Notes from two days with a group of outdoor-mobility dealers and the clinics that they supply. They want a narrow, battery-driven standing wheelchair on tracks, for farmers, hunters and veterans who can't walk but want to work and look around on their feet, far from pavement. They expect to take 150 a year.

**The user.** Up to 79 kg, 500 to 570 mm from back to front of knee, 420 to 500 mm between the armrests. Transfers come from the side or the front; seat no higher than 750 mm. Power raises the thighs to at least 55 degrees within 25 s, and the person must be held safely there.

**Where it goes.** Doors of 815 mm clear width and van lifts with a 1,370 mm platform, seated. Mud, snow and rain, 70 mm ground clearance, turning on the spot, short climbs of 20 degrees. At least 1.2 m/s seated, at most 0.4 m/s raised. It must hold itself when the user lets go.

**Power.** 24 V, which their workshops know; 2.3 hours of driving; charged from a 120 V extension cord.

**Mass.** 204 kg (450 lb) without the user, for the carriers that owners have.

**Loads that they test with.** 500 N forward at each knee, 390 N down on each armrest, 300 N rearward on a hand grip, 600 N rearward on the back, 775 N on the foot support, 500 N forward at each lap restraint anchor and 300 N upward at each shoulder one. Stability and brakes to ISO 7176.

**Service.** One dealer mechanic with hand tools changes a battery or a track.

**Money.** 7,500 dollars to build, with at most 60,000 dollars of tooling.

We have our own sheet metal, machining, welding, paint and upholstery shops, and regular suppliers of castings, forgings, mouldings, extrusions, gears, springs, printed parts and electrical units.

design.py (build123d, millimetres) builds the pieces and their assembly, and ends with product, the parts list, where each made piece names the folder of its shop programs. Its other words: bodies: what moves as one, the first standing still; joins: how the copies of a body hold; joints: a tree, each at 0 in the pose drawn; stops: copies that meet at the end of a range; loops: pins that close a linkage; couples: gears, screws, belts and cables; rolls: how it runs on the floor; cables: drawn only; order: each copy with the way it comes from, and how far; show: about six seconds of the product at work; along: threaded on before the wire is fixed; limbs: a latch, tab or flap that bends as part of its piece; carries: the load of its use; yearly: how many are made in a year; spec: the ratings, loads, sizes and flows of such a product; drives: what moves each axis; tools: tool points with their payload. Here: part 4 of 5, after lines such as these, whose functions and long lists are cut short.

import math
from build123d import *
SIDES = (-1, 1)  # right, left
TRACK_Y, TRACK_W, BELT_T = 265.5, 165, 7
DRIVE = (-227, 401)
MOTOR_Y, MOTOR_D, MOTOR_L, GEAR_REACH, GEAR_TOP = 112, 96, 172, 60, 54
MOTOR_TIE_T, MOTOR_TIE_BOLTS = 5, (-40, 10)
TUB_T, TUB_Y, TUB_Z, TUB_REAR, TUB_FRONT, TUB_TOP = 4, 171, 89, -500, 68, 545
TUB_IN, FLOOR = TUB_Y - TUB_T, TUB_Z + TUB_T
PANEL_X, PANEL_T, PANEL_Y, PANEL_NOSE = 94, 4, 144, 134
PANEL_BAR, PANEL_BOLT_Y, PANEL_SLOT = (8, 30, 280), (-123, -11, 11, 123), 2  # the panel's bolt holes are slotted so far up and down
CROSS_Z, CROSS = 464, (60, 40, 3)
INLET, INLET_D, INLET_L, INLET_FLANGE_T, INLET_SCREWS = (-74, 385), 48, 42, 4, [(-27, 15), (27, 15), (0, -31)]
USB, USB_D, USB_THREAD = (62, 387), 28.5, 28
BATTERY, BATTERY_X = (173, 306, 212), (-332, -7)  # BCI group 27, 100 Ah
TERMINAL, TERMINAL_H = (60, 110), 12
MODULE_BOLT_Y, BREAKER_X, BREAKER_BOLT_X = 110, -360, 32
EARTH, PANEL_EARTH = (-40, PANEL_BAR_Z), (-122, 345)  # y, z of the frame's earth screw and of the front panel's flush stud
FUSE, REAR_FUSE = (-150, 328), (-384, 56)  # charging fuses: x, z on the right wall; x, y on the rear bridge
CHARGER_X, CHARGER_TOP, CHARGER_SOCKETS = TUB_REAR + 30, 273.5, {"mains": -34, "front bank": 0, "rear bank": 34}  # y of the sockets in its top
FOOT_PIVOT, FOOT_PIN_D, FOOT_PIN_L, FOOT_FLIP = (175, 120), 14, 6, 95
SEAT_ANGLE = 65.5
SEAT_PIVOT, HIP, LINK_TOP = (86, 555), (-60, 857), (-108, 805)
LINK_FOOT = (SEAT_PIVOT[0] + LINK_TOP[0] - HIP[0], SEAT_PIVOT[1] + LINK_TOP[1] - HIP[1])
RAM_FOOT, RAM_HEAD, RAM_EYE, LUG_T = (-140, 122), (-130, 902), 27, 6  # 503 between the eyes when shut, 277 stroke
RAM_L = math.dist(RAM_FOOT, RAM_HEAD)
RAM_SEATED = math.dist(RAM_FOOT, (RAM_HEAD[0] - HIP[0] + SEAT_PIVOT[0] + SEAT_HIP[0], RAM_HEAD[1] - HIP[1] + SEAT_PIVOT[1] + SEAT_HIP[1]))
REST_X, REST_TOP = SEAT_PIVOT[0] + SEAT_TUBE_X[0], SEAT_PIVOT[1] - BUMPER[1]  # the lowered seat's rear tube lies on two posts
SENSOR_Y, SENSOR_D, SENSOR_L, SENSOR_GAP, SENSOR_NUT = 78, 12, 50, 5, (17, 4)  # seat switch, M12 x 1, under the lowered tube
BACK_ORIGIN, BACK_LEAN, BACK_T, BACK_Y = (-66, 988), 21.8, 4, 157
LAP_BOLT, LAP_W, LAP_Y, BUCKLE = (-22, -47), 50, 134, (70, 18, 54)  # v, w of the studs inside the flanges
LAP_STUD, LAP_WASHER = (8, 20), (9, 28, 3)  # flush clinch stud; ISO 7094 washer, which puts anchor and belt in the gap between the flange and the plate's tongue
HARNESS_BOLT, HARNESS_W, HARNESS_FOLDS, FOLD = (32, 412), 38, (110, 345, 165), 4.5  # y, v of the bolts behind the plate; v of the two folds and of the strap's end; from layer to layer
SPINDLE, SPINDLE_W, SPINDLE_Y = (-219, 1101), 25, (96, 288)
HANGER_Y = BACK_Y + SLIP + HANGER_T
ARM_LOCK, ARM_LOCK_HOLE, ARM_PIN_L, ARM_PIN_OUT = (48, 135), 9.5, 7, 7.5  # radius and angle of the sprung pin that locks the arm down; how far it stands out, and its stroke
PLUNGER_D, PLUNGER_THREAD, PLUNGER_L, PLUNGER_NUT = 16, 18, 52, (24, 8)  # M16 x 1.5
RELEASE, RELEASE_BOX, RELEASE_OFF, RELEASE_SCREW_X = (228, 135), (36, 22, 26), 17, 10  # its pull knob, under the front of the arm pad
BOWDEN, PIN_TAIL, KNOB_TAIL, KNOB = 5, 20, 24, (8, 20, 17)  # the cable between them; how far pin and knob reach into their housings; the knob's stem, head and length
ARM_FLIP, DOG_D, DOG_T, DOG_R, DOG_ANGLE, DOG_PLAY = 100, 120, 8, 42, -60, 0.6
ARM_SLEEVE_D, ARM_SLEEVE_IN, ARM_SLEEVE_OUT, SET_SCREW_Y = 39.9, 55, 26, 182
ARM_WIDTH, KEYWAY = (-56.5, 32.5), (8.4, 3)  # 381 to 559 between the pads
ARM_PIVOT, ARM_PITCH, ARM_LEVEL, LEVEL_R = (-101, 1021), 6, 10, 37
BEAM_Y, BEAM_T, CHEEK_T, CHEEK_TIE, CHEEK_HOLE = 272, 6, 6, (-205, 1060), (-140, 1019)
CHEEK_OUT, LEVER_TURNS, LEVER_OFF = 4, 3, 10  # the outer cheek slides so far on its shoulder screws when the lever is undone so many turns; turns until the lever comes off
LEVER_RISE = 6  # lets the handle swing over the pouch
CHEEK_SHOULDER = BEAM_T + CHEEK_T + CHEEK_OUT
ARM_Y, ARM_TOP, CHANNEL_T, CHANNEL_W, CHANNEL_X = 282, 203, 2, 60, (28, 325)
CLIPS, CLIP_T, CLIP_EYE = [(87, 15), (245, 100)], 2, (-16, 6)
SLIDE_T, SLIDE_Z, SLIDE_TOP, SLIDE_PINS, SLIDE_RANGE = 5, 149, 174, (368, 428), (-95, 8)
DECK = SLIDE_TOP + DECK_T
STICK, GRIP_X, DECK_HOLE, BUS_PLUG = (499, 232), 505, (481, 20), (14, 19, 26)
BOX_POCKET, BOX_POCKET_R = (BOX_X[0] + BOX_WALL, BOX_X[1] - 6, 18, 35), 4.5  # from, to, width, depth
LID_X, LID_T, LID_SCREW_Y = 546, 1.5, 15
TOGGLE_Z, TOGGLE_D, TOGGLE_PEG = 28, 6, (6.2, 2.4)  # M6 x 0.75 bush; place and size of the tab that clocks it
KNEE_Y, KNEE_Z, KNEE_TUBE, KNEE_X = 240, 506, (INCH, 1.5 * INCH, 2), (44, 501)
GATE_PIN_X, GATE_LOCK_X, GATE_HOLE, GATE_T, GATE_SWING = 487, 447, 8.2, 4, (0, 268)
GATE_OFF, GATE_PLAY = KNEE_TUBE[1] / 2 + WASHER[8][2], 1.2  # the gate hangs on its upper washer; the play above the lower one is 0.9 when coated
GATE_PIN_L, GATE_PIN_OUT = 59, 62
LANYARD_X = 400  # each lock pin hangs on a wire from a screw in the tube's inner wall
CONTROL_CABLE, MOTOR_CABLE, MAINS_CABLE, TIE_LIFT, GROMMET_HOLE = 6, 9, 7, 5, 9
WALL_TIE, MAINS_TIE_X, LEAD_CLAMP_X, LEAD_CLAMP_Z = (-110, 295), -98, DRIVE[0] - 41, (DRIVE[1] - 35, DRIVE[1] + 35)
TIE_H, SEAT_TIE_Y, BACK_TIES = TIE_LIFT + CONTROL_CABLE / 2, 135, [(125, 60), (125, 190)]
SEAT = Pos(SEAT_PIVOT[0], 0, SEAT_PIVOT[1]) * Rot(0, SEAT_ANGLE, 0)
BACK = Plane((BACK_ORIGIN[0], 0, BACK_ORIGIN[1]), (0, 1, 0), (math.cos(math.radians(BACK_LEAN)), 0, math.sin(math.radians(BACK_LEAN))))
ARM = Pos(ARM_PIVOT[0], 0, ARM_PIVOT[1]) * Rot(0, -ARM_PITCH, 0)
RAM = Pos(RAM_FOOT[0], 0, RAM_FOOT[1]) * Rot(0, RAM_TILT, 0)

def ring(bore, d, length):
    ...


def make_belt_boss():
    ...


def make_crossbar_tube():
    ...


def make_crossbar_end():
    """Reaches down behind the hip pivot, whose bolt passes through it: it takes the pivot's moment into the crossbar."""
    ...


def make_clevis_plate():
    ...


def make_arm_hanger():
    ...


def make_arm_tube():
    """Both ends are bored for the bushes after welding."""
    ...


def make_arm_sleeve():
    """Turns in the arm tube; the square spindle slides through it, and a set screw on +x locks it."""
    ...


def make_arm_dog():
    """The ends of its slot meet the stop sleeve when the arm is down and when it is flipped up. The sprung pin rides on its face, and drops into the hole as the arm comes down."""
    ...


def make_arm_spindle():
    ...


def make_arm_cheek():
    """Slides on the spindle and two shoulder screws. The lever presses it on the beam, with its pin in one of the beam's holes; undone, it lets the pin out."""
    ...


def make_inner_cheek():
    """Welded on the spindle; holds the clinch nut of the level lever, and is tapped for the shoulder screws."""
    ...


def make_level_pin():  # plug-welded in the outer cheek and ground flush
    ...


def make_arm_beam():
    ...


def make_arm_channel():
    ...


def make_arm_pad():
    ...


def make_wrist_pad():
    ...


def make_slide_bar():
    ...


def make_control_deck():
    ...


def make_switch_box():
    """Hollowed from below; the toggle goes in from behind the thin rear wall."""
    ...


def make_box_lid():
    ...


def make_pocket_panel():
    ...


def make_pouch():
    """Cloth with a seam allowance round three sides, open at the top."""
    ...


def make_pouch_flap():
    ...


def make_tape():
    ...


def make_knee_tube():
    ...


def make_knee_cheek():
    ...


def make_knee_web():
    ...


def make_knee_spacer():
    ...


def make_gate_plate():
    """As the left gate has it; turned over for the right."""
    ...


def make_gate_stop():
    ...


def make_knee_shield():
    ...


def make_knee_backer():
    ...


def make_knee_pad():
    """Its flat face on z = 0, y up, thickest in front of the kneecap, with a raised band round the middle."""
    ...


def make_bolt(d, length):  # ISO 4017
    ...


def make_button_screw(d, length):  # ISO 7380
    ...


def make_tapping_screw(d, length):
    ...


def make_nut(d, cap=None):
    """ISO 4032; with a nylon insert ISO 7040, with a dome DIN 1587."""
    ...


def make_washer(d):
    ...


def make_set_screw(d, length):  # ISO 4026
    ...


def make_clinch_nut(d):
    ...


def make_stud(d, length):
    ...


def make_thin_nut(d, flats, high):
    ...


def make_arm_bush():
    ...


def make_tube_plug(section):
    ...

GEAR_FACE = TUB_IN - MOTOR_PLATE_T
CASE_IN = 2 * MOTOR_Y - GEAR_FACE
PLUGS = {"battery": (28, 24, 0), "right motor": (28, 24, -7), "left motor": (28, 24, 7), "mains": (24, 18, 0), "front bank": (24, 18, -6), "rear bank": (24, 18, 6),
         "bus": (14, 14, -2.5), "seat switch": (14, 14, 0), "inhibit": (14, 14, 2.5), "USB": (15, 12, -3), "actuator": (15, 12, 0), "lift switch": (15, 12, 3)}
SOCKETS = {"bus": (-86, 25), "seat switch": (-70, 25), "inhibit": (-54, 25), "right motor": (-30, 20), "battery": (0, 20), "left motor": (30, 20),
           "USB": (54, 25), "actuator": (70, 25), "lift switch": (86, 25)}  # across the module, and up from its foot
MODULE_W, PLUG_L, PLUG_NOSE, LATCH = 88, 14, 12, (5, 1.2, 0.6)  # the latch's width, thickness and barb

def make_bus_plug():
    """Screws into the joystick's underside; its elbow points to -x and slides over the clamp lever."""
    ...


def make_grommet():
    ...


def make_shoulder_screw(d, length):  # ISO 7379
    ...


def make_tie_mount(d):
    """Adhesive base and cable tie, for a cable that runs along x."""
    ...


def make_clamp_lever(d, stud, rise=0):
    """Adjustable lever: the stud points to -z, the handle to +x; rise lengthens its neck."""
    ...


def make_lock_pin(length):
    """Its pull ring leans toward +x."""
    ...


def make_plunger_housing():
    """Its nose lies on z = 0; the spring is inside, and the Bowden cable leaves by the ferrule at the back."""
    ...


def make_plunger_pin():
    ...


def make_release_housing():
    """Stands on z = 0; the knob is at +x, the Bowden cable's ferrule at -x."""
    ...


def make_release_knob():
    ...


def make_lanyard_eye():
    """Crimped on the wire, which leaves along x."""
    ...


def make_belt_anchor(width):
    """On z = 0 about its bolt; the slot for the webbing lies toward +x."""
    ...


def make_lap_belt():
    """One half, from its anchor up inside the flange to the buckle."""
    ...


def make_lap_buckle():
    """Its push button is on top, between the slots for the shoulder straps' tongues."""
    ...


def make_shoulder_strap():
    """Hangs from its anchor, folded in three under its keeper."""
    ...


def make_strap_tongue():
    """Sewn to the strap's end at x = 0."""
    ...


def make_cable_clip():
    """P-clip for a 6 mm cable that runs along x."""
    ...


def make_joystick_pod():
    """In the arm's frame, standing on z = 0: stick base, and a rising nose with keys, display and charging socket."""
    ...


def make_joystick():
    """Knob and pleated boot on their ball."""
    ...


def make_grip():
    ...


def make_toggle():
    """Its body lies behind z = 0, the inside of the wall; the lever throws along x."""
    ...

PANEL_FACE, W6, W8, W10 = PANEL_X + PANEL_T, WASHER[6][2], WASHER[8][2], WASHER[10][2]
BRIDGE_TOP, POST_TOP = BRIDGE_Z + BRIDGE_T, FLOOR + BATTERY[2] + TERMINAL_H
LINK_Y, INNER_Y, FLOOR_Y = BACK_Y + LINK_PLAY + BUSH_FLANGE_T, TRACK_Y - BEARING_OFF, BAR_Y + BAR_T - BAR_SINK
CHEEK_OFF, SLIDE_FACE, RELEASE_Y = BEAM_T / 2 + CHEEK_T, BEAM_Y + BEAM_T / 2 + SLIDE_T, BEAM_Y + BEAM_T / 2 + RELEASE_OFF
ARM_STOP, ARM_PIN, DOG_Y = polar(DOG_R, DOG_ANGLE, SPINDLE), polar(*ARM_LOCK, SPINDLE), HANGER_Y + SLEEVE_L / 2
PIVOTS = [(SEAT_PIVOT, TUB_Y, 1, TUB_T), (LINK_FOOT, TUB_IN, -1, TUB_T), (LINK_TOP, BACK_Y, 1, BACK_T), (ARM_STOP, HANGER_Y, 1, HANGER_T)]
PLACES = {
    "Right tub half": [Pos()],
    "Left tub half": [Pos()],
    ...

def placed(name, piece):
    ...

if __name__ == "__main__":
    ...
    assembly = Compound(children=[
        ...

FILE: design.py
        *placed("Stay screw", make_button_screw(6, 10)),  # Stay screw
        *placed("Belt boss", make_belt_boss()),  # Belt boss
        *placed("Lap stud", make_stud(*LAP_STUD)),  # Lap stud
        *placed("Lap washer", ring(*LAP_WASHER)),  # Lap washer
        *placed("Lap anchor", make_belt_anchor(LAP_W)),  # Lap anchor
        *placed("Lap belt", make_lap_belt()),  # Lap belt
        *placed("Lap nut", make_nut(LAP_STUD[0], "nylon")),  # Lap nut
        *placed("Lap buckle", make_lap_buckle()),  # Lap buckle
        *placed("Harness anchor", make_belt_anchor(HARNESS_W)),  # Harness anchor
        *placed("Shoulder strap", make_shoulder_strap()),  # Shoulder strap
        *placed("Strap tongue", make_strap_tongue()),  # Strap tongue
        *placed("Belt bolt", make_bolt(8, 12)),  # Belt bolt
        *placed("Back clip", make_cable_clip()),  # Back clip
        *placed("Back clip screw", make_button_screw(6, 16)),  # Back clip screw
        *placed("Back clip nut", make_nut(6, "nylon")),  # Back clip nut
        *placed("Crossbar tube", make_crossbar_tube()),  # Crossbar tube
        *placed("Crossbar end", make_crossbar_end()),  # Crossbar end
        *placed("Clevis plate", make_clevis_plate()),  # Clevis plate
        *placed("Crossbar bolt", make_bolt(8, 25)),  # Crossbar bolt
        *placed("Crossbar nut", make_nut(8, "nylon")),  # Crossbar nut
        *placed("Arm hanger", make_arm_hanger()),  # Arm hanger
        *placed("Arm tube", make_arm_tube()),  # Arm tube
        *placed("Arm bush", make_arm_bush()),  # Arm bush
        *placed("Hanger bolt", make_bolt(8, 25)),  # Hanger bolt
        *placed("Hanger nut", make_nut(8, "nylon")),  # Hanger nut
        *placed("Tie mount", make_tie_mount(CONTROL_CABLE)),  # Tie mount
        *placed("Arm sleeve", make_arm_sleeve()),  # Arm sleeve
        *placed("Arm dog", make_arm_dog()),  # Arm dog
        *placed("Arm pin", make_plunger_pin()),  # Arm pin
        *placed("Plunger housing", make_plunger_housing()),  # Plunger housing
        *placed("Plunger nut", make_thin_nut(PLUNGER_D, *PLUNGER_NUT)),  # Plunger nut
        *placed("Width screw", make_set_screw(8, 12)),  # Width screw
        *placed("Arm spindle", make_arm_spindle()),  # Arm spindle
        *placed("Inner cheek", make_inner_cheek()),  # Inner cheek
        *placed("Arm cheek", make_arm_cheek()),  # Arm cheek
        *placed("Level pin", make_level_pin()),  # Level pin
        *placed("Cheek screw", make_shoulder_screw(8, CHEEK_SHOULDER)),  # Cheek screw
        *placed("Level lever", make_clamp_lever(10, 30, LEVER_RISE)),  # Level lever
        *placed("Level lever nut", make_clinch_nut(10)),  # Level lever nut
        *placed("Level bolt", make_shoulder_screw(10, CHEEK_SHOULDER)),  # Level bolt
        *placed("Level nut", make_nut(8)),  # Level nut
        *placed("Arm beam", make_arm_beam()),  # Arm beam
        *placed("Arm channel", make_arm_channel()),  # Arm channel
        *placed("Arm pad", make_arm_pad()),  # Arm pad
        *placed("Cable clip", make_cable_clip()),  # Cable clip
        *placed("Clip screw", make_button_screw(6, 16)),  # Clip screw
        *placed("Clip nut", make_nut(6, "nylon")),  # Clip nut
        *placed("Release housing", make_release_housing()),  # Release housing
        *placed("Release knob", make_release_knob()),  # Release knob
        *placed("Release screw", make_button_screw(5, 12)),  # Release screw
        *placed("Pocket panel", make_pocket_panel()),  # Pocket panel
        *placed("Pouch", make_pouch()),  # Pouch
        *placed("Pouch flap", make_pouch_flap()),  # Pouch flap
        *placed("Hook tape", make_tape()),  # Hook tape
        *placed("Loop tape", make_tape()),  # Loop tape
        *placed("Pocket screw", make_tapping_screw(3.5, 9.5)),  # Pocket screw
        *placed("Slide bar", make_slide_bar()),  # Slide bar
        *placed("Control deck", make_control_deck()),  # Control deck
        *placed("Wrist pad", make_wrist_pad()),  # Wrist pad
        *placed("Slide lever", make_clamp_lever(8, 20)),  # Slide lever
        *placed("Slide screw", make_button_screw(8, 20)),  # Slide screw
        *placed("Slide nut", make_nut(8, "nylon")),  # Slide nut
        *placed("Lever nut", make_clinch_nut(8)),  # Lever nut
        *placed("Control screw", make_button_screw(5, 12)),  # Control screw
        *placed("Joystick pod", make_joystick_pod()),  # Joystick pod
        *placed("Joystick", make_joystick()),  # Joystick
        *placed("Joystick plug", make_bus_plug()),  # Joystick plug
        *placed("Switch box", make_switch_box()),  # Switch box
        *placed("Lift switch", make_toggle()),  # Lift switch
        *placed("Lift switch nut", make_thin_nut(TOGGLE_D, 10, 3.2)),  # Lift switch nut
        *placed("Box lid", make_box_lid()),  # Box lid
        *placed("Grommet", make_grommet()),  # Grommet
        *placed("Lid screw", make_button_screw(3, 8)),  # Lid screw
        *placed("Grip", make_grip()),  # Grip
        *placed("Knee tube", make_knee_tube()),  # Knee tube
        *placed("Knee cheek", make_knee_cheek()),  # Knee cheek
        *placed("Knee web", make_knee_web()),  # Knee web
        *placed("Knee spacer", make_knee_spacer()),  # Knee spacer
        *placed("Knee bolt", make_bolt(10, 50)),  # Knee bolt
        *placed("Knee tube plug", make_tube_plug(KNEE_TUBE)),  # Knee tube plug
        *placed("Gate plate", make_gate_plate()),  # Gate plate
        *placed("Gate stop", make_gate_stop()),  # Gate stop
        *placed("Gate washer", make_washer(8)),  # Gate washer
        *placed("Gate bolt washer", make_washer(8)),  # Gate bolt washer
        *placed("Gate bolt", make_bolt(8, 65)),  # Gate bolt
        *placed("Gate nut", make_nut(8, "nylon")),  # Gate nut
        *placed("Lock pin", make_lock_pin(GATE_PIN_L)),  # Lock pin
        *placed("Lanyard eye", make_lanyard_eye()),  # Lanyard eye
        *placed("Lanyard screw", make_tapping_screw(3.5, 9.5)),  # Lanyard screw
        *placed("Knee shield", make_knee_shield()),  # Knee shield
        *placed("Knee backer", make_knee_backer()),  # Knee backer
        *placed("Knee pad", make_knee_pad()),  # Knee pad
        *placed("Knee stud", make_stud(6, 14)),  # Knee stud
        *placed("Knee washer", make_washer(6)),  # Knee washer
        *placed("Knee nut", make_nut(6, "dome")),  # Knee nut
    ])

# ---------------------------------------------------------------- the product

STEEL, GREEN, BLACK, ZINC, PLASTIC = "mild steel S235", "#5d7c3e paint", "#171717 paint", "zinc steel", "#1a1a1a plastic"
STRONG_STEEL = "structural steel S355"
WHEEL_PLASTIC = "PP-GF30"  # black; it takes up no water, so the bearings' seats stay tight
BLACK_ZINC = "black zinc steel"
CUSHION_GREY, PAD_BLACK, CLOTH = "#3a3a3a fabric", "#161616 rubber", "#262626 fabric"
GEARMOTOR = "right-angle wheelchair gear motor 24 V 700 W, 24:1, 140 rpm, with spring-applied 6 N m brake"
ACTUATOR = "self-locking linear actuator 24 V 150 W, 4 kN, 13 mm/s, 503 between the eyes when shut, its limit switches set to 277 stroke"
HAND_CONTROL = "wheelchair joystick module 24 V with power switch, spring-centred stick, keys and display"
PLUNGER = "spring-loaded indexing plunger M16 x 1.5, pin 8, 7.5 stroke, 20 N, for a Bowden cable"
PULL_KNOB = "sprung pull knob with Bowden cable 5 x 600, for a remote indexing plunger"
LAP_BELT = "wheelchair lap belt, 50 webbing, 700 to 1100 long, with swivel anchors and a push-button buckle that takes two shoulder straps"
HARNESS = "wheelchair shoulder strap, 38 webbing, 450 to 800 long, with swivel anchor, tongue and keeper"
HAND = {-1: "right", 1: "left"}
UP, DOWN, FRONT, REAR, Y_AXIS = [0, 0, 1], [0, 0, -1], [1, 0, 0], [-1, 0, 0], [0, 1, 0]
ARM_WAY, RAM_WAY, BACK_WAY = [*(ARM * Pos(1, 0, 0)).position - ARM.position], [*(RAM * Pos(0, 0, 1)).position - RAM.position], [*BACK.z_dir]
ARM_UP, SEAT_UP = [*(ARM * Pos(0, 0, 1)).position - ARM.position], [*(SEAT * Pos(0, 0, 1)).position - SEAT.position]


def tapped(d, at, depth, male=False):
    return {"male": male, "d": d, "pitch": {3: 0.5, 5: 0.8, 6: 1, 8: 1.25, 10: 1.5, 28: 1.5}[d], "from": list(at), "to": [at[0], at[1], at[2] + depth]}


def fine(d, pitch, start, end, male=False, at=(0, 0)):
    return {"male": male, "d": d, "pitch": pitch, "from": [*at, start], "to": [*at, end]}


TIE_THREADS = [{"male": False, "d": 8, "pitch": 1.25, "from": [x, s * GEAR_TOP, MOTOR_Y - GEAR_FACE], "to": [x, s * (GEAR_TOP - 20), MOTOR_Y - GEAR_FACE]} for x in MOTOR_TIE_BOLTS for s in SIDES]


def some(name, *numbers):
    return [f"{name}-{k}" for k in numbers]


def every(*names):
    return [f"{name}-{k + 1}" for name in names for k in range(len(PLACES[name]))]


def on_side(s, *names):
    """The copies of these pieces that stand on one side."""
    return [f"{name}-{k + 1}" for name in names for k, at in enumerate(PLACES[name]) if at.position.Y * s > 0]


def place_of(copy):
    name, _, k = copy.rpartition("-")
    return PLACES[name][int(k) - 1]


def named(wheel):
    """A wheel's body and joint."""
    return wheel.lower().replace("-", " ")


def joined(how, many, few):
    """Each of many to its share of few, in order."""
    return [[a, few[k * len(few) // len(many)], how] for k, a in enumerate(many)]

def put(copies, way=None, travel=100):
    return {"put": copies, "from": way, "travel": travel} if way else {"put": copies}


def fit(copies, travel=60, way=1):
    """Screws, nuts, washers and other round pieces come along their own axes."""
    steps = {}
    for copy in copies:
        axis = tuple(round(way * v, 4) + 0 for v in place_of(copy).z_axis.direction)
        steps.setdefault((copy.rpartition("-")[0], axis), []).append(copy)
    return [put(names, list(axis), travel) for (_, axis), names in steps.items()]


def lowered(copies, travel, lean=0):
    """Let down in or beside the tub, then moved along their own axes."""
    return [{"put": [copy], "path": [[*place_of(copy).z_axis.direction * travel], [lean, 0, 600]]} for copy in copies]


def group(name, steps, way=None, travel=200, path=None):
    return [{"group": name, "steps": steps}, {"put": ["@" + name], "path": path} if path else put(["@" + name], way, travel)]


def sided(steps_of):
    return [step for s in SIDES for step in steps_of(s)]


def for_both(joint, value):
    return {f"{hand} {joint}": value for hand in HAND.values()}


def pivot_set(*kinds):
    """Sleeve, washer, bolt and nut of the pivots with these places in PIVOTS."""
    return [f"Pivot {part}-{k + 1 + n}" for part in ("sleeve", "washer", "bolt", "nut") for k in kinds for n in (0, len(PIVOTS))]


TUB = every("Right tub half", "Left tub half")
WHEELS = every("Road wheel", "Tip wheel")
MODULE_PLUGS = every("Bus plug", "Seat switch plug", "Inhibit plug", "Right motor plug", "Plug", "Left motor plug", "USB plug", "Actuator plug", "Lift switch plug")
CHARGER_PLUGS = every("Mains plug", "Front bank plug", "Rear bank plug")
BOOTS = ["Minus boot-1", "Plus boot-1", "Minus boot-2", "Plus boot-2"]
MIDDLE_WHEELS = [w for w in WHEELS if not place_of(w).position.X]
BODIES = {
    "base": TUB,
    **{f"{HAND[s]} sprocket": on_side(s, "Output shaft", "Guide wheel", "Wheel insert", "Drive spacer", "Key", "Wheel key", "Sprocket hub", "Sprocket", "Sprocket sleeve", "Sprocket washer", "Sprocket bolt", "Shaft washer", "Shaft bolt") for s in SIDES},
    **{named(w): [w, *some("Bearing outer ring", 2 * k - 1, 2 * k)] for k, w in enumerate(WHEELS, 1)},
    "footplate": ["Footplate-1"],
    "actuator": ["Actuator case-1"],
    "actuator rod": ["Actuator rod-1"],
    "seat": every("Seat pan", "Seat rail", "Seat tube", "Seat bush", "Seat bumper", "Seat board", "Seat cushion", "Seat cover", "Seat under cover", "Seat screw") + some("Tie mount", 2, 3, 7, 8),
    **{f"{HAND[s]} link": on_side(s, "Link", "Link bush") for s in SIDES},
    "back": every("Back frame", "Back board", "Back cushion", "Back cover", "Back under cover", "Back screw", "Back lug", "Back stay", "Stay screw", "Back clip", "Back clip screw", "Back clip nut",
                  "Belt boss", "Lap stud", "Lap washer", "Lap anchor", "Lap belt", "Lap nut", "Lap buckle", "Harness anchor", "Shoulder strap", "Strap tongue", "Belt bolt",
                  "Crossbar tube", "Crossbar end", "Clevis plate", "Crossbar bolt", "Crossbar nut", "Arm hanger", "Arm tube", "Arm bush", "Plunger housing", "Plunger nut",
                  "Hanger bolt", "Hanger nut", "Hip sleeve", "Hip washer", "Hip bolt", "Hip nut") + pivot_set(2, 3) + ["Actuator bolt-2", "Actuator nut-2"] + some("Tie mount", 4, 5, 9, 10),
    **{f"{HAND[s]} arm sleeve": on_side(s, "Arm sleeve", "Arm dog", "Width screw") for s in SIDES},
    **{f"{HAND[s]} arm bracket": on_side(s, "Arm spindle", "Inner cheek", "Cheek screw", "Level lever nut", "Level bolt", "Level nut") for s in SIDES},
    **{f"{HAND[s]} cheek": on_side(s, "Arm cheek", "Level pin") for s in SIDES},
    **{f"{HAND[s]} level lever": on_side(s, "Level lever") for s in SIDES},
    **{f"{HAND[s]} arm release": on_side(s, "Release knob") for s in SIDES},
    **{f"{HAND[s]} arm": on_side(s, "Arm beam", "Arm channel", "Arm pad", "Cable clip", "Clip screw", "Clip nut", "Release housing", "Release screw", "Pocket panel", "Pouch", "Pouch flap", "Hook tape", "Loop tape", "Pocket screw",
                                 "Slide lever", "Slide screw", "Slide nut", "Lever nut") for s in SIDES},
    **{f"{HAND[s]} control": on_side(s, "Slide bar", "Control deck", "Wrist pad", "Control screw", "Joystick pod", "Joystick plug", "Switch box", "Lift switch", "Lift switch nut", "Box lid", "Grommet", "Lid screw", "Grip") for s in SIDES},
    "joystick": ["Joystick-1"],
    **{f"{HAND[s]} knee gate": some("Gate plate", 2 + s, 3 + s) + on_side(s, "Gate stop", "Knee shield", "Knee backer", "Knee pad", "Knee stud", "Knee washer", "Knee nut") for s in SIDES},
    **{f"{HAND[s]} lock pin": on_side(s, "Lock pin") for s in SIDES},
    **{f"{HAND[s]} arm pin": on_side(s, "Arm pin") for s in SIDES},
}

JOINS = [  # welds are MIG fillets
    [*TUB, "weld"],
    *[[copy, half, "weld"] for copy in every("Cross tube", "Floor rib") for half in TUB],
    *joined("weld", every("Actuator lug"), TUB),
    *[j for name in ("Battery stop", "Bridge lug") for j in joined("weld", every(name), TUB + TUB[::-1])],
    *joined("weld", every("Leg post"), ["Front panel-1"]),
    *joined("weld", every("Knee mount", "Panel bar"), ["Cross tube-1"]),
    *joined("weld", every("Stub flange"), every("Frame stub")),
    *[j for name in ("Frame stub", "Track web", "Top web", "Tension block", "Axle tube") for j in joined("weld", every(name), every("Inner track plate"))],
    *[j for name in ("Track web", "Top web", "Tension block", "Axle tube") for j in joined("weld", every(name), every("Outer track plate"))],
    *joined("weld", every("Tip arm", "Tip gusset"), ["Rear panel-1"]),
    *[j for name in ("Tip gusset", "Tip axle") for j in joined("weld", every(name), every("Tip arm"))],
    *joined("weld", every("Seat rail", "Seat tube"), ["Seat pan-1"]),
    *[[tube, rail, "weld"] for tube in every("Seat tube") for rail in every("Seat rail")],
    *joined("weld", every("Crossbar end", "Clevis plate"), ["Crossbar tube-1"]),
    *joined("weld", every("Arm hanger"), ["Arm tube-1"]),
    *joined("weld", every("Arm dog"), every("Arm sleeve")),
    *joined("weld", every("Inner cheek"), every("Arm spindle")),
    *joined("weld", every("Level pin"), every("Arm cheek")),
    *joined("weld", every("Back lug", "Belt boss"), ["Back frame-1"]),
    *joined("weld", every("Rest post"), ["Motor tie-1"]),
    *joined("weld", every("Rest cap"), every("Rest post")),
    *joined("weld", every("Arm channel"), every("Arm beam")),
    *joined("weld", every("Control deck"), every("Slide bar")),
    *joined("weld", every("Knee cheek"), every("Knee tube")),
    *[j for name in ("Knee web", "Knee spacer") for j in joined("weld", every(name), some("Knee cheek", 1, 3))],
    *[j for name in ("Knee shield", "Gate stop") for j in joined("weld", every("Gate plate"), every(name))],
    *joined("press", every("Bearing outer ring"), WHEELS),
    *joined("press", every("Link bush"), every("Link")),
    *joined("press", every("Seat bush"), every("Seat rail")),
    *joined("press", every("Arm bush"), ["Arm tube-1"]),
    *joined("overmould", every("Guide wheel"), every("Wheel insert")),
    *joined("snap", MODULE_PLUGS, ["Power module-1"]),
    *joined("snap", CHARGER_PLUGS, ["Charger-1"]),
    ["Inlet plug-1", "Mains inlet-1", "snap"],
    *joined("clamp", BOOTS, every("Battery")),
    *joined("press", every("Clinch nut"), ["Battery bridge-1"]),
    *joined("press", every("Fender nut"), TUB),
    ["Earth stud-1", "Front panel-1", "press"],
    *joined("press", every("Lap stud"), ["Back frame-1"]),
    *joined("press", every("Rear nut"), ["Rear panel-1"]),
    *joined("press", every("Motor plate nut"), every("Motor plate")),
    *joined("press", every("Lever nut"), every("Arm beam")),
    *joined("press", every("Knee stud"), every("Knee backer")),
    *joined("press", every("Level lever nut"), every("Inner cheek")),
    *joined("press", every("Tip arm plug"), every("Tip arm")),
    *joined("press", every("Knee tube plug"), every("Knee tube")),
    # every screw in a tapped hole or plain nut gets removable thread locker; only those that turn are listed
    *joined("glue", every("Shaft bolt"), every("Output shaft")),
    *joined("glue", every("Sprocket bolt"), every("Sprocket hub")),
    *joined("glue", every("Fuse holder"), [TUB[0], "Battery bridge-1"]),
    *joined("glue", every("Battery pad"), every("Battery bridge")),
    *joined("glue", every("Tie mount"), 2 * ["Cross tube-1", *every("Seat tube"), "Back frame-1", "Back frame-1"] + TUB[1:]),
    *joined("glue", every("Lead clamp"), [TUB[0], *some("Gear case", 1, 1, 2)]),
    *joined("glue", every("Seat bumper"), ["Seat tube-1"]),
    *joined("glue", every("Seat cushion", "Back cushion"), every("Seat board", "Back board")),
    *joined("glue", every("Motor cable clamp"), every("Gear case")),
    *joined("glue", every("Arm pad"), every("Arm channel")),
    *joined("glue", every("Wrist pad"), every("Control deck")),
    *joined("glue", every("Knee pad"), every("Knee backer")),
    *[j for name in ("Pouch", "Pouch flap") for j in joined("sew", every(name), every("Pocket panel"))],
    *joined("sew", every("Hook tape", "Loop tape"), every("Pouch", "Pouch flap")),
    *joined("sew", every("Seat cover", "Back cover"), every("Seat under cover", "Back under cover")),
]


def hinge(name, on, moves, spot, y=0, axis=Y_AXIS, **more):
    return {"name": name, "type": "hinge", "on": on, "moves": moves, "at": [spot[0], y, spot[1]], "axis": axis, **more}


def arm_joints(s):
    hand, k = HAND[s], (3 + s) // 2
    undone = {f"{hand} level lever": 360 * LEVER_TURNS}
    return [
        {"name": f"{hand} arm release", "type": "slide", "on": f"{hand} arm", "moves": f"{hand} arm release", "at": [*place_of(f"Release knob-{k}").position], "axis": ARM_WAY,
         "range": [0, ARM_PIN_OUT], "holds_by": [f"Release housing-{k}", f"Release knob-{k}"]},
        {"name": f"{hand} arm pin", "type": "slide", "on": "back", "moves": f"{hand} arm pin", "at": [ARM_PIN[0], s * HANGER_Y, ARM_PIN[1]], "axis": [0, -s, 0], "range": [0, ARM_PIN_OUT]},
        hinge(f"{hand} arm flip", "back", f"{hand} arm sleeve", SPINDLE, s * HANGER_Y, [0, -1, 0], range=[0, ARM_FLIP], after={f"{hand} arm release": ARM_PIN_OUT}),
        {"name": f"{hand} arm width", "type": "slide", "on": f"{hand} arm sleeve", "moves": f"{hand} arm bracket", "at": [SPINDLE[0], s * SET_SCREW_Y, SPINDLE[1]], "axis": [0, s, 0],
         "range": list(ARM_WIDTH), "holds_by": [f"Width screw-{k}", f"Arm spindle-{k}"]},
        {"name": f"{hand} level lever", "type": "screw", "on": f"{hand} arm bracket", "moves": f"{hand} level lever", "at": [ARM_PIVOT[0], s * BEAM_Y, ARM_PIVOT[1]], "axis": [0, s, 0],
         "pitch": 1.5, "range": [0, 360 * LEVER_OFF], "comes_out": True},
        {"name": f"{hand} cheek", "type": "slide", "on": f"{hand} arm bracket", "moves": f"{hand} cheek", "at": [SPINDLE[0], s * BEAM_Y, SPINDLE[1]], "axis": [0, s, 0],
         "range": [0, CHEEK_OUT], "after": undone, "holds_by": [f"Level lever-{k}", f"Arm cheek-{k}"]},
        hinge(f"{hand} arm level", f"{hand} arm bracket", f"{hand} arm", ARM_PIVOT, s * BEAM_Y, range=[-ARM_LEVEL, ARM_LEVEL], after={**undone, f"{hand} cheek": CHEEK_OUT}, holds_by=[f"Level pin-{k}", f"Arm beam-{k}"]),
        {"name": f"{hand} control slide", "type": "slide", "on": f"{hand} arm", "moves": f"{hand} control", "at": [*place_of(f"Slide lever-{k}").position], "axis": ARM_WAY,
         "range": list(SLIDE_RANGE), "holds_by": [f"Slide lever-{k}", f"Slide bar-{k}"]},
        {"name": f"{hand} lock pin", "type": "slide", "on": "base", "moves": f"{hand} lock pin", "at": [GATE_LOCK_X, s * KNEE_Y, KNEE_Z], "axis": UP, "range": [0, GATE_PIN_OUT], "comes_out": True},
        hinge(f"{hand} knee gate", "base", f"{hand} knee gate", (GATE_PIN_X, KNEE_Z), s * KNEE_Y, [0, 0, s], range=list(GATE_SWING), after={f"{hand} lock pin": GATE_PIN_OUT}),
    ]


# Set with a spanner and so no joints here: track tension, footplate height, arm height, back cushion height and depth, and knee pad width
JOINTS = [
    *[hinge(f"{HAND[s]} track", "base", f"{HAND[s]} sprocket", DRIVE, s * TRACK_Y) for s in SIDES],
    *[hinge(name, "base", name, (at.X, at.Z), at.Y) for name, at in ((named(w), place_of(w).position) for w in WHEELS)],
    hinge("seat", "base", "seat", SEAT_PIVOT, range=[-SEAT_ANGLE, 0]),
    hinge("hip", "seat", "back", HIP, range=[0, SEAT_ANGLE]),
    *[hinge(f"{HAND[s]} link", "base", f"{HAND[s]} link", LINK_FOOT, s * LINK_Y, range=[-SEAT_ANGLE, 0]) for s in SIDES],
    hinge("actuator swing", "base", "actuator", RAM_FOOT, range=[-22, 0]),
    {"name": "lift", "type": "slide", "on": "actuator", "moves": "actuator rod", "at": [RAM_FOOT[0], 0, RAM_FOOT[1]], "axis": RAM_WAY, "range": [RAM_SEATED - RAM_L, 0]},
    hinge("footplate", "base", "footplate", FOOT_PIVOT, axis=[0, -1, 0], range=[0, FOOT_FLIP]),
    *sided(arm_joints),
    {"name": "joystick", "type": "ball", "on": "right control", "moves": "joystick", "at": [*place_of("Joystick-1").position], "axis": ARM_UP,
     "range": [-15, 15], "holds_by": ["Joystick pod-1", "Joystick-1"]},
]


def wheel_steps(k, way, come=None, travel=60):
    """Presses two bearings with their spacer into wheel k and brings it to its place."""
    steps = [put([WHEELS[k - 1]]), put([f"Bearing spacer-{k}"], [0, way, 0], 40)]
    for n, side in ((2 * k - 1, way), (2 * k, -way)):
        steps.append(put([f"Bearing inner ring-{n}", f"Bearing outer ring-{n}"], [0, side, 0], 40))
    return group(f"wheel {k}", steps, come or [0, way, 0], travel)


def track_frame_steps(s):
    """One inner wheel at a time is held against its tube, and its axle is pushed through both and bolted; the front axle goes in with its wheel."""
    out, inward, first, k = [0, s, 0], [0, -s, 0], 6 + 5 * s, (3 + s) // 2
    steps = [put([f"Inner track plate-{k}"]), put(on_side(s, "Track web", "Top web", "Tension block", "Axle tube"), out), put([f"Outer track plate-{k}"], out),
             put(on_side(s, "Frame stub"), inward), put(on_side(s, "Stub flange"), inward)]
    for n in (2 * k - 1, 2 * k):
        steps += group(f"tensioner {n}", [put([f"Tension screw-{n}"]), put([f"Tension nut-{n}"], FRONT, 80)], path=[[-60, 0, 0], [0, 0, 200]])
    *fixed, front = on_side(s, "Axle")
    for i, (axle, *end) in enumerate(zip(fixed, on_side(s, "Axle washer"), on_side(s, "Axle bolt"))):
        steps += [*wheel_steps(first + 2 * i, -s, DOWN, 200), put([axle], out, 200), *fit(end)]
    steps += [put([f"Frame spacer-{k}"], FRONT, 150), *group(named(front), [put([front]), *wheel_steps(first + 8, -s), put([f"Wheel spacer-{2 * k - 1}"], out, 200)], inward, 200)]
    return group(f"{HAND[s]} track frame", steps, out, 300) + fit(on_side(s, "Frame washer", "Frame bolt"))


def guide_wheel_steps(n, way):
    return group(f"guide wheel {n}", [put([f"Wheel insert-{n}"]), put([f"Guide wheel-{n}"], way, 40)], way, 200)


def drive_steps(s):
    out, k = [0, s, 0], (3 + s) // 2
    plate = group(f"{HAND[s]} motor plate", [put([f"Motor plate-{k}"]), *fit(on_side(s, "Motor plate nut"))], out, 220)
    radial = [*place_of(f"Key-{k}").x_axis.direction]
    sprocket = group(f"{HAND[s]} sprocket and hub", [put([f"Sprocket hub-{k}"]), put([f"Sprocket-{k}"], out), *fit(on_side(s, "Sprocket sleeve", "Sprocket washer", "Sprocket bolt"))], out)
    steps = [put(on_side(s, "Gear case", "Motor", "Brake", "Output shaft")), *plate, *fit(on_side(s, "Gear case bolt", "Motor cable clamp") + [c for c in on_side(s, "Lead clamp") if c != "Lead clamp-1"]),
             put([f"Wheel key-{2 * k - 1}"], radial, 40), *guide_wheel_steps(2 * k - 1, out), put([f"Drive spacer-{2 * k - 1}"], out, 200), put([f"Key-{k}"], radial, 40), *sprocket,
             put([f"Drive spacer-{2 * k}"], out), put([f"Wheel key-{2 * k}"], radial, 40)]
    return group(f"{HAND[s]} drive", steps, UP, 300) + fit(on_side(s, "Motor plate bolt"), 220)


def track_steps(s):
    """The belt slides on from the side, then the outer wheels and the bar; a worn one comes off the same way."""  # the front axle is slid back for this
    out, first, k = [0, s, 0], 7 + 5 * s, (3 + s) // 2
    steps = [put([f"Track-{k}"], out, 220), *guide_wheel_steps(2 * k, out), *fit(on_side(s, "Shaft washer", "Shaft bolt")), *fit([f"Wheel spacer-{2 * k}"])]
    for n in range(first, first + 10, 2):
        steps += wheel_steps(n, s)
    return [*steps, put(on_side(s, "End spacer"), out), put([f"{HAND[s].title()} axle bar-1"], out), *fit(on_side(s, "Bar washer", "Bar bolt"))]


def battery_steps(k, way):
    """A battery gets its leads and boots on the bench, and slides in along the floor with its bridge on it. The front one's posts are reached from above with the seat raised;
    the rear one keeps its leads, which part at the rear bank plug, the terminal fuse and the breaker."""
    pair, poles = (2 * k - 1, 2 * k), slice(2 * k - 2, 2 * k)
    bridge = [put([f"Battery bridge-{k}"]), put(some("Battery pad", *pair), DOWN)]
    if k == 1:
        bridge += [*fit(every("Clinch nut")), put(["Breaker-1", "Fuse holder-2"], UP), *fit(every("Breaker screw"))]
    battery = [put([f"Battery-{k}"]), put(every("Cable lug", "Terminal fuse")[poles], UP, 40), *fit(every("Terminal bolt")[poles]), put(BOOTS[poles], UP, 40), *group(f"bridge {k}", bridge, UP)]
    return [*group(f"battery {k}", battery, [way, 0, 0], 650), *fit(some("Bridge washer", *pair) + some("Bridge bolt", *pair), 30)]


def motor_tie_steps():
    steps = [put(["Motor tie-1"]), put(every("Rest post"), UP), put(every("Rest cap"), UP),
             *group("seat switch", [put(["Seat switch-1"]), put(["Seat switch nut-2"], UP, 40)], UP), put(["Seat switch nut-1"], DOWN, 40)]
    return group("motor tie", steps, UP, 500) + fit(every("Motor tie bolt"))


def rear_steps():
    steps = [put(["Rear panel-1"]), put(every("Tip arm"), REAR), put(every("Tip gusset"), UP), *fit(every("Tip axle"), 80), *fit(every("Rear nut")),
             put(every("Tip arm plug"), REAR), put(["Charger-1"], FRONT), *fit(every("Charger screw", "Charger nut")),
             *wheel_steps(21, -1), *wheel_steps(22, 1), *fit(every("Tip washer", "Tip bolt"))]
    return [*group("rear panel", steps, REAR), *lowered(every("Rear bolt"), 21, -60), put(every("Rear shim"), UP, 220), put(CHARGER_PLUGS, UP, 60)]


def fender_steps(s):
    """The fender is bolted to the tub and by the front axle's inner bolt; neither is touched for a battery."""
    return [{"put": [f"{HAND[s].title()} fender-1"], "path": [[0, 0, 18], [450, 0, 0]]}, put(on_side(s, "Fender spacer"), FRONT, 150), *fit(on_side(s, "Post washer", "Post bolt"), 18), *fit(on_side(s, "Fender washer", "Fender bolt"))]


def leg_rest_steps():
    """The panel is brought in with its footrest, let down into the floor's slots and held by four bolts."""
    steps = [put(["Front panel-1"]), *sided(lambda s: [put(on_side(s, "Leg post"), [0, s, 0])]), *fit(every("Earth stud"), way=-1), put(every("Name plate", "Mains inlet", "USB socket"), FRONT),
             *fit([*every("Name plate screw", "Inlet screw", "USB nut"), "Earth lug-2", "Earth nut-1"]), put(["Inlet plug-1"], REAR, 30)]
    footrest = [put(["Footplate-1"])]
    for s in SIDES:
        footrest += [{"put": on_side(s, "Foot pin"), "path": [[0, -8 * s, 0], [0, 0, -100]]}, put(on_side(s, "Foot bracket"), DOWN), *fit(on_side(s, "Foot pin screw"))]
    steps += [*group("footrest", footrest, FRONT), *fit(every("Foot washer", "Foot bolt"))]
    return [*group("leg rest", steps, path=[[0, 0, TUB_T + 0.5], [450, 0, 0]]), *fit(every("Panel washer", "Panel bolt"))]


def pivot_steps(kind, nut_travel=20):
    parts = pivot_set(kind)
    return fit(parts[2:6]) + fit(parts[6:], nut_travel)


def link_steps(s):
    first = 1 + (1 + s) * 2
    return group(f"{HAND[s]} link", [put(on_side(s, "Link")), *fit(on_side(s, "Link bush"), way=-1), *fit(some("Pivot sleeve", first + 1, first + 2))], UP, 400)


def cushion_steps(name, up):
    """The padded board is laid in the under cover, and the cover is closed over it."""
    padded = group(f"{name.lower()} foam", [put([f"{name} board-1"]), put([f"{name} cushion-1"], up)], up)
    return [put([f"{name} under cover-1"]), *padded, put([f"{name} cover-1"], up, 150)]


def seat_steps():
    steps = [put(["Seat pan-1"]), put(every("Seat tube"), [-v for v in SEAT_UP]), *sided(lambda s: [put(on_side(s, "Seat rail"), [0, s, 0], 20)]), *fit(every("Seat bush"), way=-1),
             put(every("Seat bumper") + some("Tie mount", 2, 3, 7, 8), [-v for v in SEAT_UP]), *group("seat cushion", cushion_steps("Seat", SEAT_UP), SEAT_UP), *fit(every("Seat screw")),
             *fit(pivot_set(0)[:2]), *fit(every("Hip sleeve"), way=-1)]
    return group("seat", steps, [0.6, 0, 0.8], 300) + pivot_steps(0) + fit(every("Hip washer", "Hip bolt", "Hip nut"))


def back_steps():
    behind = [-v for v in BACK_WAY]
    crossbar = [put(["Crossbar tube-1"]), *sided(lambda s: [put(on_side(s, "Clevis plate"), [0, s, 0], 200), put(on_side(s, "Crossbar end"), [0, s, 0])])]
    hangers = [put(["Arm tube-1"]), *sided(lambda s: [put(on_side(s, "Arm hanger"), [0, s, 0])]), *fit(every("Arm bush"))]
    cushion = [*cushion_steps("Back", BACK_WAY), put(every("Back stay"), behind), *fit(every("Back screw"))]
    belts = [*sided(lambda s: [put(on_side(s, "Harness anchor", "Shoulder strap", "Strap tongue"), behind)]), *fit(every("Belt bolt", "Lap washer"), 30),
             *sided(lambda s: [{"put": on_side(s, "Lap anchor", "Lap belt"), "path": [[0, -15 * s, 0], [100 * v for v in behind]]}]), put(every("Lap buckle"), behind), *fit(every("Lap nut"), 30)]
    steps = [put(["Back frame-1"]), *fit(every("Lap stud"), way=-1), put(every("Back lug"), behind), *fit(every("Belt boss")), *group("back cushion", cushion, BACK_WAY),
             *fit(every("Stay screw", "Back clip screw", "Back clip", "Back clip nut") + some("Tie mount", 4, 5, 9, 10), 30), *belts,
             *group("crossbar", crossbar, REAR), *fit(every("Crossbar bolt", "Crossbar nut")), *group("arm carrier", hangers, behind), *fit(every("Hanger bolt", "Hanger nut"))]
    return group("back", steps, UP, 300) + pivot_steps(2) + fit(["Actuator bolt-2", "Actuator nut-2"])


def arm_steps(s):
    hand, out, inward, k, below = HAND[s], [0, s, 0], [0, -s, 0], (3 + s) // 2, [-v for v in ARM_UP]
    control = [put([f"Slide bar-{k}"]), put([f"Control deck-{k}"], ARM_UP), put([f"Wrist pad-{k}"], ARM_UP)]
    if s < 0:
        control += [put(["Joystick pod-1", "Joystick-1"], ARM_UP), put(["Joystick plug-1"], below)]
    else:
        control += group("switch box", [put(["Switch box-1"]), {"put": ["Lift switch-1"], "path": [[22 * v for v in ARM_WAY], [60 * v for v in below]]}, *fit(every("Lift switch nut")),
                                        put(["Box lid-1"], below), put(["Grommet-1"], below), *fit(every("Lid screw", "Grip"))], ARM_UP)
    arm = [put([f"Arm beam-{k}"]), put([f"Arm channel-{k}"], ARM_UP), put([f"Arm pad-{k}"], ARM_UP), put(on_side(s, "Release housing", "Release knob"), out),
           *fit(on_side(s, "Release screw", "Lever nut", "Cable clip", "Clip screw", "Clip nut")),
           *group(f"{hand} control", control + fit(on_side(s, "Control screw")), ARM_WAY), *fit(on_side(s, "Slide screw", "Slide lever", "Slide nut"))]
    for n, way in ((2 * k - 1, inward), (2 * k, out)):
        flap = group(f"flap {n}", [put([f"Pouch flap-{n}"]), *fit([f"Loop tape-{n}"], way=-1)], way)
        arm += group(f"pocket {n}", [put([f"Pocket panel-{n}"]), put([f"Pouch-{n}"], way), put([f"Hook tape-{n}"], way), *flap], way)
    bracket = [put([f"Arm spindle-{k}"]), put([f"Inner cheek-{k}"], out), *fit(on_side(s, "Level lever nut")), *group(f"{hand} arm", arm + fit(on_side(s, "Pocket screw")), out),
               *group(f"{hand} cheek", [put([f"Arm cheek-{k}"]), put([f"Level pin-{k}"], out)], out), *fit(on_side(s, "Cheek screw", "Level bolt", "Level nut", "Level lever"))]
    stop = pivot_set(3)[k - 1::2]
    plunger = group(f"{hand} plunger", [put(on_side(s, "Plunger housing", "Arm pin")), put([f"Plunger nut-{k}"], out)], inward, 60)
    return [*group(f"{hand} arm sleeve", [put([f"Arm sleeve-{k}"]), put([f"Arm dog-{k}"], out)], out), *fit(stop), *plunger, *group(f"{hand} arm and bracket", bracket, out), *fit([f"Width screw-{k}"])]


def knee_steps(s):
    hand, out, k = HAND[s], [0, s, 0], (3 + s) // 2
    arm = [put([f"Knee cheek-{2 * k - 1}"]), put(on_side(s, "Knee web", "Knee spacer"), out), put([f"Knee tube-{k}"], out), put([f"Knee cheek-{2 * k}"], out), 
           put([f"Knee tube plug-{2 * k}"], FRONT), {"put": [f"Knee tube plug-{2 * k - 1}"], "path": [[-9, 0, 0], [0, 0, 100]]}]
    pad_steps = [put([f"Knee backer-{k}"]), *fit(on_side(s, "Knee stud"), way=-1), put([f"Knee pad-{k}"], REAR)]
    gate = [put([f"Knee shield-{k}"]), put(some("Gate plate", 2 * k - 1, 2 * k), UP, 250), put([f"Gate stop-{k}"], FRONT), *group(f"{hand} knee pad", pad_steps, REAR), *fit(on_side(s, "Knee washer", "Knee nut"))]
    return [*group(f"{hand} knee arm", arm + fit(on_side(s, "Lanyard eye", "Lanyard screw")), out), *fit(on_side(s, "Knee bolt")), *group(f"{hand} knee gate", gate, FRONT), put(on_side(s, "Gate washer"), out),
            *fit(on_side(s, "Gate bolt washer", "Gate bolt", "Gate nut", "Lock pin"), 70)]


ORDER = [  # each frame is welded and coated before anything else goes on it; the batteries go in late, the way that they are changed
    put(TUB[:1]), put(TUB[1:], Y_AXIS), put(every("Floor rib", "Battery stop", "Bridge lug"), UP, 500), put(every("Actuator lug"), UP, 500), put(["Cross tube-1"], FRONT), put(["Panel bar-1"], FRONT),
    *sided(lambda s: [put(on_side(s, "Knee mount"), [0, s, 0])]),
    *fit(some("Tie mount", 1, 6) + ["Earth lug-1", "Earth screw-1"] + every("Fender nut")), *lowered(["Tie mount-11", "Lead clamp-1", "Fuse holder-1"], 20),
    *sided(track_frame_steps), *sided(fender_steps),
    put(["Actuator case-1", "Actuator rod-1"], UP, 500), *lowered(["Actuator bolt-1"], 90), *lowered(["Actuator nut-1"], 100),
    *sided(drive_steps), *motor_tie_steps(), *sided(track_steps),
    *sided(link_steps), *pivot_steps(1), {"put": ["Power module-1"], "path": [[-20, 0, 0], [0, 0, 200]]}, *fit(every("Module screw")), put(MODULE_PLUGS, DOWN, 30),
    *back_steps(), *seat_steps(),
    *battery_steps(1, -1), *rear_steps(), *battery_steps(2, 1), *leg_rest_steps(),
    *sided(arm_steps), *sided(knee_steps),
]

# Electrics and cables
# 24 V rail: two 12 V 100 Ah batteries in series through a 150 A fuse on the front one's plus post; all four posts wear boots.
#   120 A breaker (also the main switch) in the plus lead, 16 mm2 leads to the power module. Each lead has its own coded, latching plug there.
#   The module's main relay drops when the joystick's power switch is off, the bus is broken or the charger is plugged in; the brakes then close.
# Right and left motor, 37 A rated, 110 A for seconds: the module's two 120 A bridges; 2 x 6 mm2 cores of the motor cable.
# Right and left brake, 24 V 0.5 A: the module's brake outputs; 2 x 0.5 mm2 cores of the same cable.
# Actuator, 24 V 7 A, its limit switches inside: the module's 15 A actuator bridge; 2 x 1.5 mm2.
# Seat switch, 24 V 10 mA: three cores to the module's slow-down input. It conducts only while the seat is down;
#   with the seat lifted or the lead broken, the module holds the tracks to 0.35 m/s, a quarter of full speed.
# Tilt sensor, inside the module: beyond its set angle it blocks lifting, and driving unless the seat switch conducts; lowering stays free.
# Joystick module, 24 V 0.3 A and data: four-core bus cable with a plug at each end. Lift switch: three cores to the module's switch input.
# 5 V 2 A: the USB charger, fused, from the module's auxiliary output. Speed is estimated from volts and amperes; there are no encoders.
# 120 V 5 A: a three-core lead with a plug in the inlet's back and one in the fused charger, clamped to the wall and the right gear case.
#   The frame's earth wire branches from the inlet plug to its own screw; the front panel has its own from the inlet to a stud.
# Charger: a 12 V 20 A pair to each battery, with a 30 A fuse near each plus pole; the inhibit lead to the module shares the front pair's plug.
# No lead ties a panel to the chair: three plugs on top of the charger free the rear one, the inlet plug and the USB plug the front one, whose leads let it come 100 forward first.
# A Bowden cable runs from each arm's pull knob to its plunger, and a wire lanyard keeps each knee lock pin.

def cable(d, *corners, finish="black rubber"):
    """A cable through corners (body, point), each rounded to four diameters."""
    points = [Vector(p) for _, p in corners]
    ways = [(b - a).normalized() for a, b in zip(points, points[1:])]
    through = [(corners[0][0], points[0], ways[0])]
    for (body, _), p, before, after in zip(corners[1:], points[1:], ways, ways[1:]):
        leg = 4 * d * math.tan(math.radians(before.get_angle(after)) / 2)
        through += [(body, p - before * leg, before), (body, p + after * leg, after)] if leg > 1 else [(body, p, after)]
    through.append((corners[-1][0], points[-1], ways[-1]))
    return {"d": d, "finish": finish, "through": [[body, [round(v, 2) for v in p], [round(v, 3) for v in way]] for body, p, way in through]}


def on(body, *points, frame=Pos()):
    return [(body, (frame * Pos(*p)).position) for p in points]


LEAD_Z, SOCKET_Z, CHARGER_PLUG_Z = POST_TOP + 6, CROSS_Z - MODULE_W / 2 - PLUG_L, CHARGER_TOP + PLUG_L
REAR_POST, FRONT_POST = BATTERY_X[0] + TERMINAL[0], BATTERY_X[1] - TERMINAL[0]
LUG_END, FUSE_END, STUD_X, STUD_TOP = 33, 80, BREAKER_X + 24, BRIDGE_TOP + 37
CLAMP_LIFT, INLET_PLUG_X = TIE_LIFT + MOTOR_CABLE / 2, PANEL_FACE - INLET_L - PLUG_L / 2
CHANNEL_Y = CASE_IN - CLAMP_LIFT  # the charger's leads pass between the gear cases and the actuator


def socket(name, z, dy=0):
    """The rise from z into the plug in one of the module's sockets."""
    y, back = SOCKETS[name]
    return on("base", *[(PANEL_X - CROSS[0] - back, y + dy, height) for height in (z, SOCKET_Z)])


def from_charger(kind, z, dy=0):
    """The rise to z out of one of the charger's plugs."""
    return [(CHARGER_X, CHARGER_SOCKETS[kind] + dy, height) for height in (CHARGER_PLUG_Z, z)]


def motor_cable(s):
    x, y, z = DRIVE[0] - 210, CHANNEL_Y - 5, DRIVE[1]
    return cable(MOTOR_CABLE, *on("base", (x, s * (MOTOR_Y - 57), z), (x, s * 16, z), (-340, s * 16, z), (-280, s * y, z), (-130, s * y, z), (-45, s * 30, 367)), *socket(f"{HAND[s]} motor", 367))


def charger_leads():
    """Rear battery: through its fuse to the breaker's live stud, and to the minus post. Front battery: past the gear cases, through its fuse to the terminal fuse, and to the minus post."""
    (x, z), wall, hole, head, (rear_x, rear_y), low, fuse_z = FUSE, TUB_IN - TIE_H, POST_TOP + 3, 7, REAR_FUSE, LEAD_CLAMP_Z[0], BRIDGE_TOP + 8
    along = lambda s, dy, height: [*from_charger("front bank", height, dy), (-400, s * CHANNEL_Y, height), (-245, s * CHANNEL_Y, height)]
    red = [[*from_charger("rear bank", fuse_z, 6), (rear_x - 48, rear_y, fuse_z), (rear_x - 22, rear_y, fuse_z)], [(rear_x + 22, rear_y, fuse_z), (rear_x + 46, rear_y, fuse_z), (STUD_X - 10, 24, STUD_TOP)],
           [*along(-1, -8, low - 2.2), (-205, -CHANNEL_Y, 336), (-205, -wall, 336), (x - 22, -wall, z)], [(x + 22, -wall, z), (x + 46, -wall, z), (x + 36, -TERMINAL[1] - 13, z)]]
    black = [[*from_charger("rear bank", hole, -6), (-436, 20, hole), (-436, -TERMINAL[1], hole), (REAR_POST - head, -TERMINAL[1], hole)],
             [*along(1, 8, low), (-160, CHANNEL_Y, low), (-120, 130, 338), (FRONT_POST, 156, hole), (FRONT_POST, TERMINAL[1] + head, hole)]]
    inhibit = cable(4, *on("base", *along(-1, 0, low + 2.2), (-150, -CHANNEL_Y, low + 2.2)), *socket("inhibit", 380))
    return [cable(4, *on("base", *way), finish="red rubber") for way in red] + [cable(4, *on("base", *way)) for way in black] + [inhibit]


def mains_leads():
    """The charger's lead with its bight behind the front panel, the frame's earth wire with its own, and the panel's earth wire."""
    (y, z), half, wall, high, x = INLET, PLUGS["mains"][0] / 2, CLAMP_LIFT - TUB_IN, LEAD_CLAMP_Z[1], INLET_PLUG_X
    bight = [(x, y - half - 8, z), (x, wall, z), (-8, wall, z), (-8, wall + 57, z), (-65, wall + 57, z), (-65, wall, z), (-119, wall, z)]
    lead = [*bight, (-150, -CHANNEL_Y, high), (-400, -CHANNEL_Y, high), *from_charger("mains", high)[::-1]]
    lug_x, stud_x = PANEL_X - PANEL_BAR[0] - 2.6, PANEL_X - 2.6
    frame = [(x, y + half, z), (x, -10, z), (x, -10, 355), (lug_x, -10, 355), (lug_x, EARTH[0], 355), (lug_x, EARTH[0], EARTH[1] - 18)]
    panel = [(stud_x, PANEL_EARTH[0], PANEL_EARTH[1] + 18), (stud_x, PANEL_EARTH[0], z), (stud_x - 8, y - INLET_D / 2 + 0.2, z)]
    return [cable(MAINS_CABLE, *on("base", *lead)), *[cable(3, *on("base", *way), finish="#8fb020 rubber") for way in (frame, panel)]]


def control_cable(s):
    """From the module up the seat and the back, round the arm's spindle and along the arm, with a loop at each hinge."""
    hand, y, tie_x = HAND[s], s * SEAT_TIE_Y, PANEL_X - CROSS[0] - TIE_H
    clip_y, (low, high) = s * (BEAM_Y + BEAM_T / 2 + CLIP_EYE[1]), [(x + 7.2, z - 14.3) for x, z in CLIPS]
    end = ([(x, -ARM_Y - DECK_HOLE[1], DECK - BUS_PLUG[1] + BUS_PLUG[0] / 2) for x in (395, DECK_HOLE[0] - BUS_PLUG[2])] if s < 0 else
           [(395, 298, 168), (455, 298, 168), (490, 296, 145), (LID_X, ARM_Y, 145), (LID_X, ARM_Y, DECK + TOGGLE_Z), (BOX_POCKET[0] + 14, ARM_Y, DECK + TOGGLE_Z)])
    return cable(CONTROL_CABLE, *socket("bus" if s < 0 else "lift switch", 378)[::-1], *on("base", (tie_x, y, 378), (tie_x, y, 520), (-10, y, 570)),
                 *on("seat", (-70, y, -TIE_H), (-302, y, -TIE_H), frame=SEAT), *on("back", (-120, s * 115, 815), (-150, s * 115, 870), (-135, s * 125, 950)),
                 *on("back", *[(s * BACK_TIES[0][0], v, -BACK_T - TIE_H) for v in (20, 240)], frame=Location(BACK)), *on("back", (-250, s * 125, 1192), (-240, s * 195, 1178)),
                 *on(f"{hand} arm bracket", (-170, s * 235, 1135)),
                 *on(f"{hand} arm", (-25, s * 250, 85), (-20, s * 286, 80), (45, s * 286, 70), (50, clip_y, low[1] - 22), (low[0], clip_y, low[1]), (high[0], clip_y, high[1]), (330, clip_y, 118), frame=ARM),
                 *on(f"{hand} control", *end, frame=ARM))

def bowden_cable(s):
    """From the plunger round the hanger, and beside the control cable into the arm."""
    hand, (x, z), y, front = HAND[s], ARM_PIN, s * RELEASE_Y, RELEASE[0] + RELEASE_BOX[0] / 2
    return cable(BOWDEN, *on(f"{hand} arm pin", (x, s * (HANGER_Y - PIN_TAIL), z)), *on("back", (x, s * (HANGER_Y - PLUNGER_L), z), (x, s * 85, z), (-262, s * 85, 1200), (-244, s * 195, 1187)),
                 *on(f"{hand} arm bracket", (-170, s * 235, 1144)),
                 *on(f"{hand} arm", (-22, s * 250, 94), (-14, y, 89), (60, y, 100), (150, y, RELEASE[1]), (front - RELEASE_BOX[0] - 10, y, RELEASE[1]), frame=ARM),
                 *on(f"{hand} arm release", (front - KNOB_TAIL, y, RELEASE[1]), frame=ARM))


def lanyard(s):
    hand, wall, z = HAND[s], KNEE_Y - KNEE_TUBE[0] / 2 - 1.6, KNEE_Z
    loop = [(LANYARD_X - 14, wall, z), (LANYARD_X - 45, wall, z), (LANYARD_X - 45, wall - 10, z + 12), (GATE_LOCK_X - 25, wall - 10, z + 12)]
    return cable(1.5, *on("base", *[(x, s * y, z) for x, y, z in loop]), *on(f"{hand} lock pin", (GATE_LOCK_X, s * (KNEE_Y - 24.4), z + GATE_OFF + GATE_T + 12.4)), finish="blackened steel")


CABLES = [
    cable(8, *on("base", (REAR_POST + LUG_END, -TERMINAL[1], LEAD_Z), (FRONT_POST - FUSE_END, -TERMINAL[1], LEAD_Z))),
    cable(8, *on("base", (REAR_POST, TERMINAL[1] - LUG_END, LEAD_Z), (REAR_POST, 20, LEAD_Z), (STUD_X, 14, STUD_TOP)), finish="red rubber"),
    cable(8, *on("base", (STUD_X, -14, STUD_TOP), (-300, -14, STUD_TOP), (-262, -38, STUD_TOP), (-110, -38, STUD_TOP), (-50, -7, STUD_TOP)), *socket("battery", STUD_TOP, -7), finish="red rubber"),
    cable(8, *on("base", (FRONT_POST, TERMINAL[1] - LUG_END, LEAD_Z), (FRONT_POST, 7, LEAD_Z)), *socket("battery", STUD_TOP, 7)),
    *[motor_cable(s) for s in SIDES],
    cable(6, *on("actuator", (0, 100, 55), (0, 135, 55), frame=RAM), *on("base", (WALL_TIE[0], TUB_IN - TIE_H, 250), (WALL_TIE[0], TUB_IN - TIE_H, 362), (-95, 70, 362)), *socket("actuator", 362)),
    *[control_cable(s) for s in SIDES],
    cable(4, *on("base", (REST_X, SENSOR_Y, SEAT_PIVOT[1] - SENSOR_GAP - SENSOR_L), (REST_X, SENSOR_Y, 474), (-85, SENSOR_Y, 440), (-75, -70, 400)), *socket("seat switch", 385)),
    cable(4, *on("base", (PANEL_FACE - 38, *USB), (42, *USB), (42, 100, 335)), *socket("USB", 335)),
    *mains_leads(),
    *charger_leads(),
    *[bowden_cable(s) for s in SIDES],
    *[lanyard(s) for s in SIDES],
]

product = {
    "name": "Narrow tracked standing wheelchair",
    "yearly": 150,
    "pieces": {
        "Right tub half": {"folder": "right_tub_half", "material": STEEL, "finish": GREEN},
        "Left tub half": {"folder": "left_tub_half", "material": STEEL, "finish": GREEN},
        "Cross tube": {"folder": "cross_tube", "material": STEEL, "finish": GREEN},
        "Knee mount": {"folder": "knee_mount", "material": STEEL, "finish": GREEN},
        "Panel bar": {"folder": "panel_bar", "material": STEEL, "finish": GREEN},
        "Floor rib": {"folder": "floor_rib", "material": STEEL, "finish": GREEN},
        "Actuator lug": {"folder": "actuator_lug", "material": STEEL, "finish": GREEN},
        "Frame stub": {"folder": "frame_stub", "material": STEEL, "finish": GREEN},
        "Stub flange": {"folder": "stub_flange", "material": STEEL, "finish": GREEN},
        "Frame washer": {"bought": "ISO7089 M10"},
        "Frame bolt": {"bought": "ISO4017 M10x16"},
        "Inner track plate": {"folder": "inner_track_plate", "material": STEEL, "finish": GREEN},
        "Outer track plate": {"folder": "outer_track_plate", "material": STEEL, "finish": GREEN},
        "Track web": {"folder": "track_web", "material": STEEL, "finish": GREEN},
        "Top web": {"folder": "top_web", "material": STEEL, "finish": GREEN},
        "Tension block": {"folder": "tension_block", "material": STEEL, "finish": GREEN},
        "Tension screw": {"bought": "ISO4026 M10x80", "finish": ZINC},
        "Tension nut": {"bought": "ISO4032 M10"},
        "Front panel": {"folder": "front_panel", "material": STEEL, "finish": GREEN},
        "Panel bolt": {"bought": "ISO4017 M8x16"},
        "Panel washer": {"bought": "ISO7089 M8"},
        "Name plate": {"folder": "name_plate", "material": "aluminium 5052-H32", "finish": "aluminium"},
        "Name plate screw": {"bought": "ISO7380 M3x5", "finish": ZINC},
        "Mains inlet": {"bought": "flanged mains inlet NEMA 5-15P 125 V 15 A with cap and latching rear socket", "finish": PLASTIC, "material": "PA6 V0", "grams": 90},
        "Inlet screw": {"bought": "ISO7380 M3x8", "finish": ZINC},
        "USB socket": {"bought": "panel USB charger, two ports, 24 V to 5 V 10 W, with fuse and cap", "finish": PLASTIC, "material": "ABS V0", "grams": 35, "threads": [tapped(USB_THREAD, (0, 0, 0), -38, True)]},
        "USB nut": {"bought": "plastic lock nut M28 x 1.5", "finish": PLASTIC, "material": "PA6", "grams": 3, "threads": [tapped(USB_THREAD, (0, 0, 0), 6)]},
        "Rear panel": {"folder": "rear_panel", "material": STEEL, "finish": GREEN},
        "Rear shim": {"folder": "rear_shim", "material": STEEL, "finish": ZINC},
        "Rear bolt": {"bought": "ISO4017 M8x20"},
        "Rear nut": {"bought": "self-clinching nut M8, knurled", "finish": ZINC, "material": "steel", "grams": 4, "threads": [tapped(8, (0, 0, 5.5), -6.9)]},
        "Charger": {"bought": "on-board two-bank battery charger, 120 V to 2 x 12 V 20 A, fused, sealed, with drive inhibit", "finish": BLACK, "material": "aluminium", "grams": 2600},
        "Charger screw": {"bought": "ISO7380 M5x16", "finish": ZINC},
        "Charger nut": {"bought": "ISO7040 M5", "finish": ZINC},
        "Tip arm": {"folder": "tip_arm", "material": STEEL, "finish": GREEN},
        "Tip arm plug": {"bought": "ribbed tube plug 50 x 25", "finish": PLASTIC, "material": "LDPE", "grams": 8},
        "Tip gusset": {"folder": "tip_gusset", "material": STEEL, "finish": GREEN},
        "Tip axle": {"folder": "tip_axle", "material": STEEL, "finish": GREEN},
